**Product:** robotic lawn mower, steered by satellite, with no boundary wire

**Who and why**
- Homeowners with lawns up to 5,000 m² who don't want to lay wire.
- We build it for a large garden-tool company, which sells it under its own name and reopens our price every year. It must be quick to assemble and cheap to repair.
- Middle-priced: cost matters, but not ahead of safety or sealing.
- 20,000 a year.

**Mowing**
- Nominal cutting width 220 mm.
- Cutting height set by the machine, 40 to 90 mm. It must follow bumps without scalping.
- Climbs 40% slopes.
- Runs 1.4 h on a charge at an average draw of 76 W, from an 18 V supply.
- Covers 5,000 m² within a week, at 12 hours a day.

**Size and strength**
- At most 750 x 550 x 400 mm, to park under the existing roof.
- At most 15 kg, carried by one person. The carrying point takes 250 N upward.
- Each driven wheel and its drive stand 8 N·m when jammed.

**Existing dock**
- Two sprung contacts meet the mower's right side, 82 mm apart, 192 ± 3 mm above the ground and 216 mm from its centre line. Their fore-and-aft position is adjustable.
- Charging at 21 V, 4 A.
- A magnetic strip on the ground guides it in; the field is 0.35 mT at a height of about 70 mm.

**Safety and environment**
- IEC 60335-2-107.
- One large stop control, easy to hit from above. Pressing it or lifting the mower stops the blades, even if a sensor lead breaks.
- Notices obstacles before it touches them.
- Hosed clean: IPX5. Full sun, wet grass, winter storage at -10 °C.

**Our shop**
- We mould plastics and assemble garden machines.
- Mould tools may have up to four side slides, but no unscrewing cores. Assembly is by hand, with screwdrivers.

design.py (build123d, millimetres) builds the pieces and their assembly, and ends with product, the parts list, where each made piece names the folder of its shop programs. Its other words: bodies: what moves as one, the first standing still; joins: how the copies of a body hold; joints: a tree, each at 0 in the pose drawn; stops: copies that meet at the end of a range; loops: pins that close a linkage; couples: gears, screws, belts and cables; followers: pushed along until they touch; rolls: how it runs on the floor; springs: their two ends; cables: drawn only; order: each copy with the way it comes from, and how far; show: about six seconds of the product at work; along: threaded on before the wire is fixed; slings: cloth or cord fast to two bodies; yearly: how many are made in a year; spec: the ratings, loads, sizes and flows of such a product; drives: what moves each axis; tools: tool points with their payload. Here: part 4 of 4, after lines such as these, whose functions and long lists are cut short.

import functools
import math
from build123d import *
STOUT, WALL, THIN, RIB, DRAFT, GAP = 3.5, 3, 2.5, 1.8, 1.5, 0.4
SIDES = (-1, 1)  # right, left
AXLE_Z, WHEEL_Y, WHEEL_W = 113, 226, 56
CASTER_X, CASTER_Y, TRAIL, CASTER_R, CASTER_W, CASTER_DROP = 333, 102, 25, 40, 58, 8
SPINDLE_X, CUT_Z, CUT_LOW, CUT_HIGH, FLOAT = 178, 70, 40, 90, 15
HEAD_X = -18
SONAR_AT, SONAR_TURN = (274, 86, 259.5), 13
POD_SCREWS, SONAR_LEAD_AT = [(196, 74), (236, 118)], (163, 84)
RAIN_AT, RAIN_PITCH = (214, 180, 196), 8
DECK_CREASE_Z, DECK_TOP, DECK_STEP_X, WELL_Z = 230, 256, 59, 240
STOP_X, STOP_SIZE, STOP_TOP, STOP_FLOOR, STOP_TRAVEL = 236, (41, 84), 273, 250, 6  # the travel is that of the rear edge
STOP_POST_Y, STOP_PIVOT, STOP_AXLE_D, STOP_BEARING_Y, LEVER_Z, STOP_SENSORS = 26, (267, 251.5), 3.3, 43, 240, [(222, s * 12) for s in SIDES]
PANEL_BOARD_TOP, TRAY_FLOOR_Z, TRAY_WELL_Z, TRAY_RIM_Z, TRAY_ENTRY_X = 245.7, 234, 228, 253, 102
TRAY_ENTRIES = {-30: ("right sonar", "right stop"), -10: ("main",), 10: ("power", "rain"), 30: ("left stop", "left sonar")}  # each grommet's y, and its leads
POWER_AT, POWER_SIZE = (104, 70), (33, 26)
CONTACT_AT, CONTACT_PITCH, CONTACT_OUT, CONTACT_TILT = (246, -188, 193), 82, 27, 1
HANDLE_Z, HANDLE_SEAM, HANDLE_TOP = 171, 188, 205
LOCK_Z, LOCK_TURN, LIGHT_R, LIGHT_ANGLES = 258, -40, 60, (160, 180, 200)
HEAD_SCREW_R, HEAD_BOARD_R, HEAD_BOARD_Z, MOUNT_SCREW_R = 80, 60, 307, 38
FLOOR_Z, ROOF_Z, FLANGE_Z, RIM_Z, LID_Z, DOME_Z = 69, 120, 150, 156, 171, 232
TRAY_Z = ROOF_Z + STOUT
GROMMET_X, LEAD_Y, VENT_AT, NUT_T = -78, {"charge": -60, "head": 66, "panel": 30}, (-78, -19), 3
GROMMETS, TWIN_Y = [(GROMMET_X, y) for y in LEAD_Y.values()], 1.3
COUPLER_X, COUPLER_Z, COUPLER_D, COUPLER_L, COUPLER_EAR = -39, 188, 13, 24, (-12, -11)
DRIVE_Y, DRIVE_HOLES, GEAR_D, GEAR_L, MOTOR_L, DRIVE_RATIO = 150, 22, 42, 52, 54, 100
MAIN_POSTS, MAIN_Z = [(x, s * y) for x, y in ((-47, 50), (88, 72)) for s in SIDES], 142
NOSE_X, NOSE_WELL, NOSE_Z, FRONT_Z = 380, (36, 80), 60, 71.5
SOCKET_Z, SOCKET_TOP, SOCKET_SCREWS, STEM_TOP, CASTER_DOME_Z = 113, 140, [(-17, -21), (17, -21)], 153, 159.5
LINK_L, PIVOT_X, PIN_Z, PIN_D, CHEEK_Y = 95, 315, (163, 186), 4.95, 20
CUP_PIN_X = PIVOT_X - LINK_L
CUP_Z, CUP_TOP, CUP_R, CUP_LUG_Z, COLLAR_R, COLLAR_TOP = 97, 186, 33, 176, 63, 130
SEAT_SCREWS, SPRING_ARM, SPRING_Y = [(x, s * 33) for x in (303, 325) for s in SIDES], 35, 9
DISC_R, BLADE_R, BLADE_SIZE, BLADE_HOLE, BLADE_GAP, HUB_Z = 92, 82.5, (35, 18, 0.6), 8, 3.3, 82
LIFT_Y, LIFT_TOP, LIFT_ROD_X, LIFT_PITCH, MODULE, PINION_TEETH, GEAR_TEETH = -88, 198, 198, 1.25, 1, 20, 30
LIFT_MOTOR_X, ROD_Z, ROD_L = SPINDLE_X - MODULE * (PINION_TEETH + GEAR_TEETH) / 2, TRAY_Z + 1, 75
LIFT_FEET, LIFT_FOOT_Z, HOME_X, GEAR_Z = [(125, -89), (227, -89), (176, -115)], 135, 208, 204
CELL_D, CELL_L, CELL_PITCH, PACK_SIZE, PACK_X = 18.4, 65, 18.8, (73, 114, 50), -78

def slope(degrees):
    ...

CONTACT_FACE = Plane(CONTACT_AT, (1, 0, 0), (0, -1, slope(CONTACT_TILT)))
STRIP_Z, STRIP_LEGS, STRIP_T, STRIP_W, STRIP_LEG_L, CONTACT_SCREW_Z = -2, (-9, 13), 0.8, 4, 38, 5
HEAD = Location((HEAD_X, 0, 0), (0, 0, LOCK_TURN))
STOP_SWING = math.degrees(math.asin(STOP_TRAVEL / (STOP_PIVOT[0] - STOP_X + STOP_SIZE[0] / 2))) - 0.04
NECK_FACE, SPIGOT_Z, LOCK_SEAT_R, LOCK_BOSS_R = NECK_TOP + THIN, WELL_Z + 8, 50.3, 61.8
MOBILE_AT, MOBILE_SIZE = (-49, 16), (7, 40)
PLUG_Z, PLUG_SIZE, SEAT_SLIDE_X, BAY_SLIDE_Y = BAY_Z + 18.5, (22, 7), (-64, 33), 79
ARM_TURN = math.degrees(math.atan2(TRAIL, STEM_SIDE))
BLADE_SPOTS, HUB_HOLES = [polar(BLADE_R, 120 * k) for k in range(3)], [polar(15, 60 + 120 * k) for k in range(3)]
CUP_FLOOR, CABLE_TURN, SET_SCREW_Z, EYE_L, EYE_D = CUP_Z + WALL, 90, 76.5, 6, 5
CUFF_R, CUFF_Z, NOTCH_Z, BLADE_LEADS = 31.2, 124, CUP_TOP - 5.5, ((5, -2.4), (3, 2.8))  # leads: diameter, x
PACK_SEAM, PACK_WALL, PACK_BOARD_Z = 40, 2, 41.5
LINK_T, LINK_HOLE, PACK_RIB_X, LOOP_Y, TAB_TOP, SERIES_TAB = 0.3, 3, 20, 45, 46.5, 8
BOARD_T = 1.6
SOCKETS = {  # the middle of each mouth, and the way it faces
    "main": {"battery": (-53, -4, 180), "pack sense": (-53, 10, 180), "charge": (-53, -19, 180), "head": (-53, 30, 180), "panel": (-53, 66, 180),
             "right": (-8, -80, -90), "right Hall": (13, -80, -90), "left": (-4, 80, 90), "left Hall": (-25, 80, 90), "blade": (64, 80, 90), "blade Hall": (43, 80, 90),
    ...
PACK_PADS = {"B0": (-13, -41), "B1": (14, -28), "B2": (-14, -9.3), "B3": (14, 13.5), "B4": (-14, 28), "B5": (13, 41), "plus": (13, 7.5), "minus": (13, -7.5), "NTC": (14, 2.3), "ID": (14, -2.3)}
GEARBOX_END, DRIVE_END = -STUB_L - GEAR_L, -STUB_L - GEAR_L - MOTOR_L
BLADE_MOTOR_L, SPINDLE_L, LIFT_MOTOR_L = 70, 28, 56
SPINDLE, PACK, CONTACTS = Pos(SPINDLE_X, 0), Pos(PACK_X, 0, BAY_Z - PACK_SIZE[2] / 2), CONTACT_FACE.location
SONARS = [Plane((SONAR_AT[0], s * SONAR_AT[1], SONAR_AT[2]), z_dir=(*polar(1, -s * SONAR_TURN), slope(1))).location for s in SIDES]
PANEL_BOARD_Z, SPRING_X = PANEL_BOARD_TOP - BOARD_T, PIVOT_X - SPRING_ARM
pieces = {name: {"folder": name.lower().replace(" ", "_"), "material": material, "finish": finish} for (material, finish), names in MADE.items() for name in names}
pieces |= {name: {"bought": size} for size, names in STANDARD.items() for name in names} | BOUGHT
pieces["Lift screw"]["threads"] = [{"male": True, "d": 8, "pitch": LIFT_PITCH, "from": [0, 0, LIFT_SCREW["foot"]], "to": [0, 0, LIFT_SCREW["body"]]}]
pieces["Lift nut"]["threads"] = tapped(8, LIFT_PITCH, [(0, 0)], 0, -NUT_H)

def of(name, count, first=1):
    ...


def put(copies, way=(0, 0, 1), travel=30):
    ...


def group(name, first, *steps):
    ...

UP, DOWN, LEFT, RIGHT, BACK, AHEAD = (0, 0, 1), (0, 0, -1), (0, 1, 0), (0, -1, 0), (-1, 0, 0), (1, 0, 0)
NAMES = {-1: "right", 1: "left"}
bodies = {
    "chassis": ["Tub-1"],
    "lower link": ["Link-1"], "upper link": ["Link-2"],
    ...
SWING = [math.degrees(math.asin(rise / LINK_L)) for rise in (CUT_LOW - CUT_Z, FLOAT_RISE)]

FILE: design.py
joints = [
    {"name": "height", "type": "slide", "on": "chassis", "moves": "lift nut", "at": [SPINDLE_X, LIFT_Y, CUP_LUG_Z], "axis": UP, "range": [CUT_LOW - CUT_Z, CUT_HIGH - CUT_Z]},
    {"name": "lift screw", "type": "hinge", "on": "chassis", "moves": "lift screw", "at": [SPINDLE_X, LIFT_Y, GEAR_Z], "axis": UP},
    {"name": "lift motor", "type": "hinge", "on": "chassis", "moves": "lift pinion", "at": [LIFT_MOTOR_X, LIFT_Y, GEAR_Z], "axis": UP},
    {"name": "float", "type": "hinge", "on": "chassis", "moves": "lower link", "at": [PIVOT_X, 0, PIN_Z[0]], "axis": LEFT, "range": SWING},
    {"name": "cup pin", "type": "hinge", "on": "lower link", "moves": "cutter", "at": [CUP_PIN_X, 0, PIN_Z[0]], "axis": LEFT},
    {"name": "upper link", "type": "hinge", "on": "chassis", "moves": "upper link", "at": [PIVOT_X, 0, PIN_Z[1]], "axis": LEFT},
    {"name": "spindle", "type": "hinge", "on": "cutter", "moves": "disc", "at": [SPINDLE_X, 0, CUP_FLOOR], "axis": UP},
    *[{"name": f"blade {2 * k + n + 1}", "type": "hinge", "on": "disc", "moves": f"blade {2 * k + n + 1}", "at": [SPINDLE_X + x, y, CUT_Z + n * BLADE_GAP], "axis": UP}
      for k, (x, y) in enumerate(BLADE_SPOTS) for n in (0, 1)],
    {"name": "stop", "type": "hinge", "on": "chassis", "moves": "stop button", "at": [STOP_PIVOT[0], 0, STOP_PIVOT[1]], "axis": RIGHT, "range": [0, STOP_SWING]},
]
couples = [
    {"follows": "lift screw", "drive": "height", "ratio": -360 / LIFT_PITCH, "between": ["Lift screw-1", "Lift nut-1"]},
    {"follows": "lift motor", "drive": "lift screw", "ratio": -GEAR_TEETH / PINION_TEETH, "between": ["Lift pinion-1", "Lift gear-1"]},
]
drives = [
    {"joint": "spindle", "by": ["Blade motor-1", "Blade rotor-1"], "rated": 0.26, "peak": 0.6, "speed": 17400, "brake": False},
    {"joint": "height", "by": ["Lift motor-1", "Lift motor shaft-1"], "rated": 50, "peak": 120, "speed": 1.7, "brake": False},
]
# The screws of the disc, its hub and the motors carry a locking patch that is not drawn
joins = [
    *[[copy, "Lid-1", "press"] for copy in [*of("Grommet", 2), "Twin grommet-1"]], *[[f"Harness plug-{k}", f"Harness socket-{k}", "press"] for k in range(1, 4)],
    *[[copy, "Panel tray-1", "press"] for copy in [*of("Tray twin grommet", 3), "Tray grommet-1"]], ["Tray gasket-1", "Panel tray-1", "glue"], ["Sound vent-1", "Panel tray-1", "glue"],
    ["Keypad foil-1", "Panel-1", "glue"], ["Window-1", "Panel-1", "glue"], ["Panel gasket-1", "Panel-1", "glue"], *[[copy, "Panel board-1", "solder"] for copy in ["Display-1", *of("Key", 8)]],
    *[[copy, "Stop lever-1", "glue"] for copy in of("Stop magnet", 2)], *[[copy, "Top cover-1", "glue"] for copy in of("Stop sensor", 2)], ["Power key-1", "Power switch-1", "press"],
    *[[copy, "Top cover-1", "press"] for copy in of("Rain pin", 2)], *[["Contact holder-1", copy, "overmould"] for copy in of("Charging strip", 2)],
    ["Lock insert-1", "Head mount-1", "press"], ["Head seal-1", "Head neck-1", "press"], ["Antenna-1", "Head board-1", "solder"], ["Mobile antenna-1", "Head board-1", "glue"],
    *[[copy, "Head cap-1", "glue"] for copy in of("Light pipe", 3)], *[[copy, "Disc-1", "press"] for copy in of("Blade insert", 3)],
    *[[f"Pin clip-{k}", f"Link pin-{k}", "snap"] for k in range(1, 5)], *[[f"Link pin-{k}", "Link seat-1" if k < 3 else "Motor cup-1", "press"] for k in range(1, 5)],
    ["Spindle seal-1", "Motor cup-1", "press"], ["Cable relief-1", "Motor cup-1", "glue"], ["Cup clamp-1", "Motor cup-1", "clamp"], ["Bellows-1", "Motor cup-1", "clamp"], ["Bellows-1", "Tub-1", "clamp"], ["Collar clamp-1", "Bellows-1", "clamp"],
    ["Lift pinion-1", "Lift motor shaft-1", "glue"], ["Lift gear-1", "Lift screw-1", "press"], ["Gear retainer-1", "Lift screw-1", "press"], ["Home magnet-1", "Lift nut-1", "glue"], ["Home sensor-1", "Lift frame-1", "glue"],
    ["Pack plug-1", "Pack lid-1", "glue"], ["Pull loop-1", "Pack tray-1", "sew"], ["Bay socket-1", "Tub-1", "snap"], ["Door gasket-1", "Battery door-1", "glue"], ["Battery pad-1", "Battery door-1", "glue"],
    ["End pad-1", "Series link-1", "glue"], ["End pad-2", "Series link-3", "glue"], ["Board pad-1", "Pack board-1", "glue"], *[[f"Cell separator-{k}", f"Cell-{k}", "glue"] for k in range(1, 5)],
    *[[link, f"Cell-{column + layer}", "weld"] for layer in (1, 6)
      for link, columns in (("Series link-1", (3, 4)), ("Series link-2", (1, 2)), ("End link-1", (0,)), ("Series link-3", (0, 1)), ("Series link-4", (2, 3)), ("End link-2", (4,))) for column in columns],
]
side_groups, side_steps, caster_steps, wheel_steps = [], [], [], []
for k, s in enumerate(SIDES, 1):
    side, out, inward_, pair = NAMES[s], (0, s, 0), (0, -s, 0), lambda name, n, k=k: of(name, n, n * (k - 1) + 1)
    here = lambda *names, k=k: [f"{name}-{k}" for name in names]
    bodies[f"{side} wheel"] = here("Wheel shaft", "Drive carrier", "Bearing inner ring", "Circlip", "Hex adapter", "Wheel", "Tread", "Wheel cap", "Wheel washer", "Lock washer", "Wheel screw")
    bodies[f"{side} rotor"] = here("Drive rotor")
    bodies[f"{side} caster"] = here("Caster stem", "Cross pin", "Stem collar", "Collar screw", "Lift magnet") + pair("Roller retainer", 2) + pair("Roller inner ring", 2)
    bodies[f"{side} roller"] = pair("Caster half", 2) + pair("Roller outer ring", 2)
    joints += [
        {"name": f"{side} wheel", "type": "hinge", "on": "chassis", "moves": f"{side} wheel", "at": [0, s * DRIVE_Y, AXLE_Z], "axis": LEFT},
        {"name": f"{side} rotor", "type": "hinge", "on": "chassis", "moves": f"{side} rotor", "at": [0, s * (DRIVE_Y + GEARBOX_END), AXLE_Z], "axis": LEFT},
        {"name": f"{side} caster", "type": "turn-slide", "on": "chassis", "moves": f"{side} caster", "at": [CASTER_X, s * CASTER_Y, ROOF_Z], "axis": UP,
         "range": {"slide": [-CASTER_DROP, 0], "turn": [-180, 180]}, "lifted": True},
        {"name": f"{side} roller", "type": "hinge", "on": f"{side} caster", "moves": f"{side} roller", "at": [CASTER_X, s * (CASTER_Y + TRAIL), CASTER_R], "axis": (s, 0, 0)},
    ]
    couples.append({"follows": f"{side} rotor", "drive": f"{side} wheel", "ratio": DRIVE_RATIO, "between": here("Drive rotor", "Drive carrier"), "unit": True})
    drives.append({"joint": f"{side} wheel", "by": here("Drive motor", "Drive rotor"), "rated": 4.5, "peak": 8, "speed": 240, "brake": False})
    joins += [[*here(a, b), how] for a, b, how in (
        ("Needle bearing", "Drive flange", "press"), ("Shaft seal", "Drive flange", "press"), ("Bearing outer ring", "Drive flange", "press"), ("Bearing inner ring", "Wheel shaft", "press"),
        ("Circlip", "Wheel shaft", "snap"), ("Tread", "Wheel", "overmould"), ("Wheel cap", "Wheel", "snap"), ("Cross pin", "Caster stem", "press"),
        ("Lift magnet", "Caster stem", "glue"), ("Sonar", "Sonar sleeve", "press"))]
    joins += [[*pair("Caster half", 2), "weld"], [f"Sonar sleeve-{k}", f"{side.title()} pod-1", "press"], *[[copy, f"Caster stem-{k}", "press"] for copy in pair("Roller retainer", 2) + pair("Roller inner ring", 2)],
              *[[bearing, half, "press"] for bearing, half in zip(pair("Roller outer ring", 2), pair("Caster half", 2))]]
    axle, beam = (-s, 0, 0), (*polar(1, -s * SONAR_TURN), slope(1))
    side_groups += [
        group(f"{side} shaft", f"Wheel shaft-{k}", put(here("Bearing inner ring", "Bearing outer ring"), inward_), put(here("Circlip"), inward_)),
        group(f"{side} drive", f"Drive flange-{k}", put(here("Needle bearing"), out), put(here("Shaft seal"), out), put(f"@{side} shaft", inward_, 70),
              put(here("Drive gearbox", "Drive carrier", "Drive motor", "Drive rotor"), inward_), put(pair("Gearbox screw seal", 4), out), put(pair("Gearbox screw", 4), out),
              put(here("Flange seal"), inward_, 125)),
        group(f"{side} roller", f"Caster half-{2 * k - 1}", put(f"Caster half-{2 * k}", axle),
              *[put([f"Roller inner ring-{n}", f"Roller outer ring-{n}"], way) for n, way in ((2 * k - 1, (s, 0, 0)), (2 * k, axle))]),
        group(f"{side} caster", f"Caster stem-{k}", put(f"Roller retainer-{2 * k - 1}", axle, 55), put(f"@{side} roller", axle, 60), put(f"Roller retainer-{2 * k}", axle),
              put(here("Stem collar"), UP, 55), put(here("Collar screw"), (s, 0, 0), 12), put(here("Caster socket"), UP, 50), put(here("Cross pin"), (*polar(s, ARM_TURN), 0), 18), put(here("Lift magnet"))),
        group(f"{side} tyre", f"Wheel-{k}", {"put": here("Tread"), "in_place": "poured"}),
        group(f"{side} pod", f"{side.title()} pod-1", put(here("Sonar sleeve"), beam, 20), put(here("Sonar"), beam, 20)),
    ]
    side_steps += [put(f"@{side} drive", out, 125), put(pair("Flange screw", 4), out)]
    caster_steps += [put(f"@{side} caster", DOWN, 110), put(pair("Socket screw", 2), DOWN)]
    wheel_steps += [put(f"{side.title()} wheel guard-1", out, 40), put(pair("Wheel guard screw", 3), out), put(here("Hex adapter"), out), put(f"@{side} tyre", out, 80),
                    put(here("Wheel washer"), out, 40), put(here("Lock washer"), out, 40), put(here("Wheel screw"), out, 50), put(here("Wheel cap"), out)]

CONTACT_WAY, LOCK_WAY = tuple(CONTACT_FACE.z_dir), (*polar(-1, LOCK_TURN), 0)
order = [
    *side_groups,
    group("cutter", "Motor cup-1", put("Spindle seal-1", UP, 100), put(["Blade motor-1", "Blade rotor-1"], UP, 120), put(of("Motor screw seal", 4), DOWN), put(of("Motor screw", 4), DOWN),
          put("Cable relief-1"), put("Cup cover-1"), put(of("Cup screw", 3)), put("Bellows-1", DOWN, 60), {"put": ["Cup clamp-1"], "in_place": "opened"}, put("Disc hub-1", DOWN), put("Set screw-1", AHEAD, 12)),
    group("nut", "Lift screw-1", put("Lift nut-1", UP, 55), put("Home magnet-1")),
    group("lift", "Lift frame-1", put(["Lift motor-1", "Lift motor shaft-1"], DOWN, 80), put(of("Lift motor screw", 2)), put("Lift pinion-1"), put("Home sensor-1")),
    group("disc", "Disc-1", put(of("Blade insert", 3), DOWN), put(["Blade-2", "Blade-4", "Blade-6"], DOWN), put(of("Blade spacer", 3), DOWN), put(["Blade-1", "Blade-3", "Blade-5"], DOWN), put(of("Blade screw", 3), DOWN)),
    group("lever", "Stop lever-1", put(of("Stop magnet", 2))),
    group("tray", "Panel tray-1", put("Tray gasket-1"), put([*of("Tray twin grommet", 3), "Tray grommet-1", "Sound vent-1"], UP, 40)),
    group("panel", "Panel-1", put("Panel gasket-1", DOWN)),
    group("keys", "Panel board-1", put("Display-1"), put(of("Key", 8))),
    group("contacts", "Contact holder-1", put(of("Charging strip", 2), CONTACT_WAY, 42)),
    group("deck", "Deck-1", put("Power switch-1"), put("Switch nut-1", DOWN), put("Power key-1"), put("Head mount-1"), put(of("Mount screw", 3), DOWN), put("Head socket-1", UP, 45), put("Socket nut-1", DOWN, 70), put("Lock insert-1", LOCK_WAY, 10)),
    group("top", "Top cover-1", put(of("Rain pin", 2)), put("@contacts", CONTACT_WAY), put(of("Contact screw", 2), [-v for v in CONTACT_WAY]), put(of("Stop spring", 2)), put("Stop button-1", UP, 40),
          put(of("Stop sensor", 2), DOWN), put("@lever", DOWN), put(of("Stop screw", 2), DOWN), put(of("Stop bearing", 2), DOWN), put(of("Stop bearing screw", 2), DOWN),
          put("@deck", UP, 70), put(of("Deck screw", 4), DOWN), put("@panel"), put("@keys", DOWN, 140), put("@tray", DOWN, 140), put(of("Panel screw seal", 4), DOWN), put(of("Panel screw", 4), DOWN),
          put("Window-1"), put("Keypad foil-1"), put(["@right pod", "@left pod"], UP, 45), put(of("Pod screw", 4), DOWN), put("Hood-1", UP, 110), put(of("Hood screw", 6), DOWN)),
    group("cap", "Head cap-1", put(of("Light pipe", 3))),
    group("head", "Head neck-1", put("Head plug-1", UP, 80), put("Plug nut-1", DOWN), put("Head board-1"), put(of("Head board screw", 4)), put(["Antenna-1", "Mobile antenna-1"]), put("Head seal-1"), put("@cap"), put(of("Head screw", 6), DOWN, 15)),
    group("cells", "Series link-1", put(["Cell-4"], AHEAD), put("Cell-9", AHEAD), put("Cell-5", AHEAD), put("Cell-10", AHEAD), put("End link-2", AHEAD), put("Series link-4", AHEAD),
          put("Cell-3", BACK, 70), put("Cell-8", BACK, 70), put("Series link-2", BACK), put("Cell-2", AHEAD, 70), put("Cell-7", AHEAD, 70), put("Series link-3", AHEAD),
          put("Cell-1", BACK, 70), put("Cell-6", BACK, 70), put("End link-1", BACK), put(of("Cell separator", 4), UP, 40), put("End pad-1", BACK), put("End pad-2", AHEAD),
          put("Board pad-1"), put("Pack board-1")),
    group("pack", "Pack tray-1", put("@cells", UP, 45), put("Pack plug-1"), put("Pack lid-1"), put(of("Pack screw", 4), DOWN, 50), {"put": ["Pull loop-1"], "in_place": "threaded"}),
    group("door", "Battery door-1", put("Door gasket-1", AHEAD), put("Battery pad-1", AHEAD)),
    group("lid", "Lid-1", put([*of("Grommet", 2), "Twin grommet-1", "Vent-1"]), put("Vent nut-1", DOWN), put(of("Harness socket", 3)), put(of("Harness screw", 3))),
    {"put": ["Tub-1"]}, put("Bay socket-1", BACK, 100), *side_steps,
    put("Link seat-1", UP, 50), put(of("Seat screw", 4)), put("@nut", UP, 50), put("Guide rod-1", UP, 80), put("@cutter", UP, 140), {"put": ["Collar clamp-1"], "in_place": "opened"},
    put(of("Float spring", 2), UP, 50), put("Link-1", UP, 50), put("Link-2"),
    put(of("Link pin", 4), RIGHT, 55), put(of("Pin clip", 4), UP, 10), put("@lift", UP, 80), put(of("Lift frame screw", 3)), put("Lift gear-1"), put("Gear retainer-1"),
    put(of("Lift sensor", 2)), put(of("Lift sensor screw", 2)), put(["Main board-1", "Front board-1"], UP, 90), put(of("Main board screw", 4) + of("Front board screw", 2)), put("Lid seal-1"), put("@lid", UP, 80), put(of("Lid screw", 14)),
    put("Handle base-1"), put(of("Handle foot screw", 4)), put("Handle top-1"), put(of("Handle screw", 4), DOWN), put(of("Harness plug", 3), AHEAD, 15),
    put("@top", UP, 130), put(of("Cover screw", 8), DOWN), put(of("Tail screw", 2), UP, 60), put(["Right fender-1", "Left fender-1"], UP, 60), put(of("Fender screw", 6)),
    put("Skirt-1", DOWN, 120), put(of("Skirt screw", 6), DOWN), put(of("Blade guard", 2), DOWN, 70), put(of("Blade guard screw", 4), DOWN, 60), *caster_steps, *wheel_steps,
    put("Cutter shield-1", DOWN, 70), put(of("Shield screw", 4), DOWN), put("@disc", DOWN, 50), put(of("Disc screw", 3), DOWN), put("@pack", BACK, 100), put("@door", BACK), put(of("Door screw", 4), BACK), put("@head", UP, 40), put("Lock screw-1", LOCK_WAY, 15),
]


def cable(d, finish, *corners, moving=None):
    """A cable along its corners, bent at 4.5 diameters or at a corner's fourth number. One that starts on a moving body hangs free in that bend."""
    spots, body = [Vector(c[:3]) for c in corners], moving or "chassis"
    runs = [b - a for a, b in zip(spots, spots[1:])]
    reaches = [0, *[(c[3] if len(c) > 3 else 4.5 * d) * slope(u.get_angle(v) / 2) for c, u, v in zip(corners[1:], runs, runs[1:])], 0]
    room = [min(1, (run.length - 0.5) / (a + b or 1)) for run, a, b in zip(runs, reaches, reaches[1:])]
    station = lambda spot, run, reach: [body, [round(v, 2) for v in spot + run.normalized() * reach], [round(v, 3) for v in run.normalized()]]
    through = [station(spots[0], runs[0], 0)]
    for k in range(1, len(runs)):
        reach, u, v = reaches[k] * min(room[k - 1:k + 1]), runs[k - 1].normalized(), runs[k].normalized()
        through.append(station(spots[k], u, -reach))
        if len(corners[k]) > 3:
            body = "chassis"
        elif u.get_angle(v) > 45:
            through.append(station(spots[k] + (v - u).normalized() * reach * slope(u.get_angle(v) / 4), u + v, 0))
        through.append(station(spots[k], v, reach))
    return {"d": d, "finish": finish + " rubber", "through": [*through, station(spots[-1], runs[-1], 0)]}


def into(board, name, run, aside=0):
    """The last two corners of a cable that ends in a side-entry socket."""
    (x, y, facing), z = SOCKETS[board][name], {"main": MAIN_Z + 4.5, "panel": PANEL_BOARD_Z - 2.5}[board]
    (u, v), (a, b) = polar(run, facing), polar(aside, facing + 90)
    return (x + a + u, y + b + v, z), (x + a, y + b, z)


def from_main(name, aside=0):
    """From its socket on the main board, in a loop that lets the lid be raised, up through its grommet to its harness socket."""
    bend, mouth = into("main", name, 45, aside)
    y, z = LEAD_Y[name] - aside, MAIN_Z + {"head": -3, "panel": 7, "charge": 2}[name]
    return mouth, (*bend[:2], z), (GROMMET_X, y, z), (GROMMET_X, y, COUPLER_Z), (COUPLER_X - COUPLER_L, y, COUPLER_Z)


def from_plug(name, aside=0):
    return COUPLER_X + COUPLER_L, LEAD_Y[name] + aside, COUPLER_Z

def into_tray(name):
    """The last corners of a lead: up through its half of a twin grommet, into its socket under the panel board."""
    y = next(y + TWIN_Y * SIDES[names.index(name)] for y, names in TRAY_ENTRIES.items() if name in names)
    mouth = into("panel", name, 0)[1]
    return (TRAY_ENTRY_X, y, UNDER_TRAY_Z, 7), (TRAY_ENTRY_X, y, mouth[2]), mouth


def in_head(*corners):
    return [tuple((HEAD * Pos(*c)).position) for c in corners]


def in_pack(*corners):
    return [tuple((PACK * Pos(*c)).position) for c in corners]


# Supply rails
#   PACK   18 V (15 to 21), 6 Ah, from ten cells behind the pack board's protection; two 1.5 mm2 cores from the bay socket, 15 A fuse on the main board
#   CHARGE 21 V 4 A from the dock; two 0.75 mm2 cores from the charging strips, 7 A fuse and a blocking diode
#   VM     18 V, 8 A rated and 15 A peak, from PACK through two switches in series, one for each stop channel
#   +5V    2 A from an LM2596 on PACK, which runs only while the power switch is latched on; without it VM is open too, and the pack gives 0.4 mA
#   +3V3   0.3 A from a regulator on each board
# Loads and sensors
#   Wheel motors, 1.7 A and 3 A peak:  a brushless stage each on VM; 3 x 0.75 mm2, and a five-core lead for the Hall sensors
#   Blade motor, 4.5 A and 9 A peak:   the third stage; 3 x 1 mm2 and a six-core lead for Hall sensors and thermistor, both with a free loop for the lift
#   Lift motor and encoder, 0.3 A:     DRV8871 on VM, limited to 0.4 A, one six-core lead; the home sensor has three cores to the controller
#   Stop button:                       two Hall switches, three cores each to the panel board; RUN_A and RUN_B in the panel's eight-core cable each clear a latch, which opens
#                                      a switch of VM and shorts the windings of all three motors; only the START key, on a core of its own, sets the latches again
#   Power switch:                      two cores to the panel board, and ON in the panel's cable to the LM2596
#   Keys, display, sonars, rain pins:  the panel board, by two-core leads; its controller reports over the panel's cable
#   Lift and strip sensors:            a Hall switch over each caster, three cores to the front board, which has two magnetometers; six cores to the controller
#   RTK receiver and modem:            the head board, six cores through the head's plug and socket; a coaxial lead to each antenna
# The top's three leads end in harness plugs on the lid, each with a loop that lets the top be held 130 above it
# Each lead to a board's socket ends in its keyed plug, and the grommets are threaded on with the harness; those plugs are not drawn
BAY_BACK_X, MOTOR_END_Y, UNDER_TRAY_Z, FRONT_PLUG_Z = PACK_X + PACK_SIZE[0] / 2 + 10, DRIVE_Y + DRIVE_END, TRAY_WELL_Z - 10, FRONT_Z + BOARD_T + 6
HEAD_SOCKET, PANEL_SOCKET, COAX_Z = in_head(SOCKETS["head"]["main"])[0][:2], SOCKETS["panel"]["main"][:2], HEAD_BOARD_Z + BOARD_T + 2
RAIN_JOINT = (RAIN_AT[0], 150, 188)
PACK_TAPS = [(name, d, tab) for names, d, tab in ((("B0", "B5"), 2.6, 2 * CELL_PITCH + 3.6), (("B1", "B4"), 1.2, SERIES_TAB - 1.5 * CELL_PITCH), (("B2", "B3"), 1.2, SERIES_TAB + 0.5 * CELL_PITCH)) for name in names]
cables = [
    *[cable(d, finish, (BAY_BACK_X, y, PLUG_Z), (-19, y, PLUG_Z), (-19, y, 139), (-92, y, 130), (-92, y, 156), *into("main", name, 12, SOCKETS["main"][name][1] - y))
      for d, finish, name, y in ((2.6, "black", "battery", -6.5), (2.6, "red", "battery", -1.5), (2.2, "grey", "pack sense", 10))],
    *[cable(d, "black", (x, s * MOTOR_END_Y, z), (x, s * y, z), (lane, s * y, 133), (lane, s * (80 + run), 133), *into("main", NAMES[s] + name, run))
      for s in SIDES for d, name, (x, y, z, lane, run) in zip((4.5, 3), ("", " Hall"), [(-2, 8, 124, 58, 36), (8, 15, 120, 46, 24)][::-s])],
    *[cable(d, "black", (SPINDLE_X + x, -8, CUP_FLOOR + BLADE_MOTOR_L), (SPINDLE_X + x, 0, NOTCH_Z), (SPINDLE_X + x, y, NOTCH_Z, 58), (104 + x, y, 184), *into("main", name, y - 76), moving="cutter")
      for (d, x), name, y in zip(BLADE_LEADS, ("blade", "blade Hall"), (100, 106))],
    cable(3.5, "black", (LIFT_MOTOR_X - 6, LIFT_Y + 11, MAIN_Z + 4.5), *into("main", "lift", 36)),
    cable(2.2, "grey", (HOME_X, LIFT_Y, LIFT_TOP + 10), (HOME_X, LIFT_Y, 219), (122, LIFT_Y, 219), (122, -70, 162), *into("main", "home", 18)),
    cable(4, "grey", (NOSE_X, 0, FRONT_PLUG_Z), (NOSE_X, 0, 139), (342, 56, 139), (150, 56, 139), *into("main", "front", 24)),
    *[cable(2.2, "grey", (CASTER_X, s * (CASTER_Y - 6), CASTER_DOME_Z + 1.5), (CASTER_X, s * 66, CASTER_DOME_Z + 1.5), (x, y, 148), (x, y, FRONT_PLUG_Z))
      for s in SIDES for x, y, _ in [SOCKETS["front"][f"{NAMES[s]} lift"]]],
    *[cable(4.5, "grey", *from_main(name)) for name in ("head", "panel")],
    *[cable(2.2, finish, *from_main("charge", TWIN_Y * s)) for s, finish in zip(SIDES, ("black", "red"))],
    cable(4.5, "grey", from_plug("head"), (48, LEAD_Y["head"], COUPLER_Z), (48, 0, 183), (HEAD_X, 0, 180), (HEAD_X, 0, WELL_Z + THIN - 14)),
    cable(4, "grey", (HEAD_X, 0, SPIGOT_Z + THIN + 4), (HEAD_X, 0, 266), (*HEAD_SOCKET, 289), (*HEAD_SOCKET, HEAD_BOARD_Z - 6)),
    *[cable(1.1, "black", *in_head(start, corner, (*SOCKETS["head"][name][:2], COAX_Z)))
      for name, start, corner in (("GNSS", (4, 20, COAX_Z), (4, 27, COAX_Z)), ("mobile", (MOBILE_AT[0] + 3.5, 24.5, COAX_Z + 2), (41.3, 24.5, COAX_Z + 2)))],
    cable(4.5, "grey", from_plug("panel"), (24, LEAD_Y["panel"], 195), (24, -84, 200), (62, -84, 198), (62, PANEL_SOCKET[1], 192), (*PANEL_SOCKET, UNDER_TRAY_Z + 2, 14), (*PANEL_SOCKET, PANEL_BOARD_Z - 6)),
    *[cable(2.2, finish, from_plug("charge", -TWIN_Y * s), (36 - 3 * s, LEAD_Y["charge"] - TWIN_Y * s, 180), (36 - 3 * s, -136 - 3 * s, 184), (x, -136 - 3 * s, 184), (x, -162, 191), (x, -177, 191))
      for s, finish in zip(SIDES, ("black", "red")) for x in [CONTACT_AT[0] - s * CONTACT_PITCH / 2 + STRIP_LEGS[0]]],
    cable(2.2, "grey", (*POWER_AT, DECK_TOP - 9), (*POWER_AT, 226), (88, 46, 212), (88, 10, 212), *into_tray("power")),
    *[cable(1.2, "grey", (x, RAIN_AT[1], RAIN_AT[2] - 6), (x, 170, 185), RAIN_JOINT)
      for s in SIDES for x in [RAIN_AT[0] + s * RAIN_PITCH / 2]],
    cable(2.2, "grey", RAIN_JOINT, (RAIN_AT[0], 134, 192), (94, 124, 214), (94, 26, 215), *into_tray("rain")),
    *[cable(2.2, "grey", (x, y + s * 6, STOP_FLOOR - 4.5), (x, s * 49, STOP_FLOOR - 4.5), (190, s * 49, 237), (120, s * 49, 235), (98, s * 49, 216), *into_tray(f"{NAMES[s]} stop"))
      for s, (x, y) in zip(SIDES, STOP_SENSORS)],
    *[cable(2.2, "grey", tuple((place * Pos(0, 0, -10.5)).position), tuple((place * Pos(0, 0, -30)).position), (SONAR_LEAD_AT[0] + 4, s * SONAR_LEAD_AT[1], 255),
            (SONAR_LEAD_AT[0] - 2, s * SONAR_LEAD_AT[1], 235), (118, s * 62, 234), (TRAY_ENTRY_X, s * 56, 221), *into_tray(f"{NAMES[s]} sonar"))
      for s, place in zip(SIDES, SONARS)],
    *[cable(d, "red" if name == "B5" else "black", *in_pack((s * CELL_L / 2, s * tab, PACK_BOARD_Z + BOARD_T + d / 2), (x, y, PACK_BOARD_Z + BOARD_T + d / 2)))
      for name, d, tab in PACK_TAPS for x, y in [PACK_PADS[name]] for s in [math.copysign(1, x)]],
    *[cable(d, finish, *in_pack((*PACK_PADS[name], PACK_BOARD_Z + BOARD_T + d / 2), (PACK_SIZE[0] / 2 - 10, PACK_PADS[name][1], PACK_BOARD_Z + BOARD_T + d / 2)))
      for d, finish, name in ((2.6, "red", "plus"), (2.6, "black", "minus"), (1.2, "grey", "NTC"), (1.2, "grey", "ID"))],
]


def cutting_at(height):
    """One step of the height of cut: the lift nut moves, and the links with the cutter that rests on it."""
    return {"move": {"height": height - CUT_Z, "float": math.degrees(math.asin((height - CUT_Z + 0.05) / LINK_L))}, "seconds": 0.3, "steady": True}


product = {
    "name": "RTK robotic lawn mower",
    "yearly": 20000,
    "pieces": pieces,
    "bodies": bodies,
    "joins": joins,
    "joints": joints,
    "couples": couples,
    "drives": drives,
    "loops": [{"between": ["upper link", "cutter"], "at": [CUP_PIN_X, 0, PIN_Z[1]], "axis": LEFT}],
    "followers": [{"joint": "float", "between": ["Motor cup-1", "Lift nut-1"], "toward": -1}],
    "stops": [{"joint": "stop", "at": 0, "between": ["Stop lever-1", "Top cover-1"]}, {"joint": "stop", "at": STOP_SWING, "between": ["Stop button-1", "Top cover-1"]},
              {"joint": "float", "at": SWING[1], "between": ["Cutter shield-1", "Tub-1"]},
              *[{"joint": f"{NAMES[s]} caster.slide", "at": at, "between": [f"{name}-{k}", f"Caster socket-{k}"]}
                for k, s in enumerate(SIDES, 1) for at, name in ((0, "Stem collar"), (-CASTER_DROP, "Cross pin"))]],
    "springs": [*[{"copy": f"Float spring-{k}", "from": ["chassis", [SPRING_X, s * SPRING_Y, TRAY_Z + WALL]], "to": ["lower link", [SPRING_X, s * SPRING_Y, PIN_Z[0] - WALL / 2]]} for k, s in enumerate(SIDES, 1)],
                *[{"copy": f"Stop spring-{k}", "from": ["chassis", [STOP_X, s * STOP_POST_Y, STOP_FLOOR]], "to": ["stop button", [STOP_X, s * STOP_POST_Y, STOP_TOP - THIN]]} for k, s in enumerate(SIDES, 1)]],
    "slings": [["Bellows-1", "chassis", "cutter"]],
    "rolls": {"along": AHEAD, "wheels": [["right wheel", "Tread-1"], ["left wheel", "Tread-2"]]},
    "tools": [{"on": "Disc-1", "at": [SPINDLE_X, 0, CUT_Z], "payload_kg": 0}],
    "cables": cables,
    "order": order,
    "show": [
        {"move": {"right caster.turn": -90, "left caster.turn": 90}, "seconds": 0.6},
        *[cutting_at(height) for height in range(CUT_Z - 10, CUT_LOW - 1, -10)],
        {"move": {"roll": 600, "spindle": 3600, "right roller": 860, "left roller": 860}, "seconds": 2.5, "steady": True},
        {"move": {"stop": STOP_SWING}, "seconds": 0.4},
        {"move": {"stop": 0}, "seconds": 0.3},
        *[cutting_at(height) for height in range(CUT_LOW + 10, CUT_HIGH + 1, 10)],
    ],
    "spec": {"size": [660, 480, 335], "grams": 12900, "volts": 18, "watts": 76, "ip": 5, "run_hours": 1.4,
             "loads": [{"on": "Handle base-1", "newtons": 250, "way": UP, "at": [-156, 0, HANDLE_Z]}, {"joint": "right wheel", "newton_metres": 8}]},
}
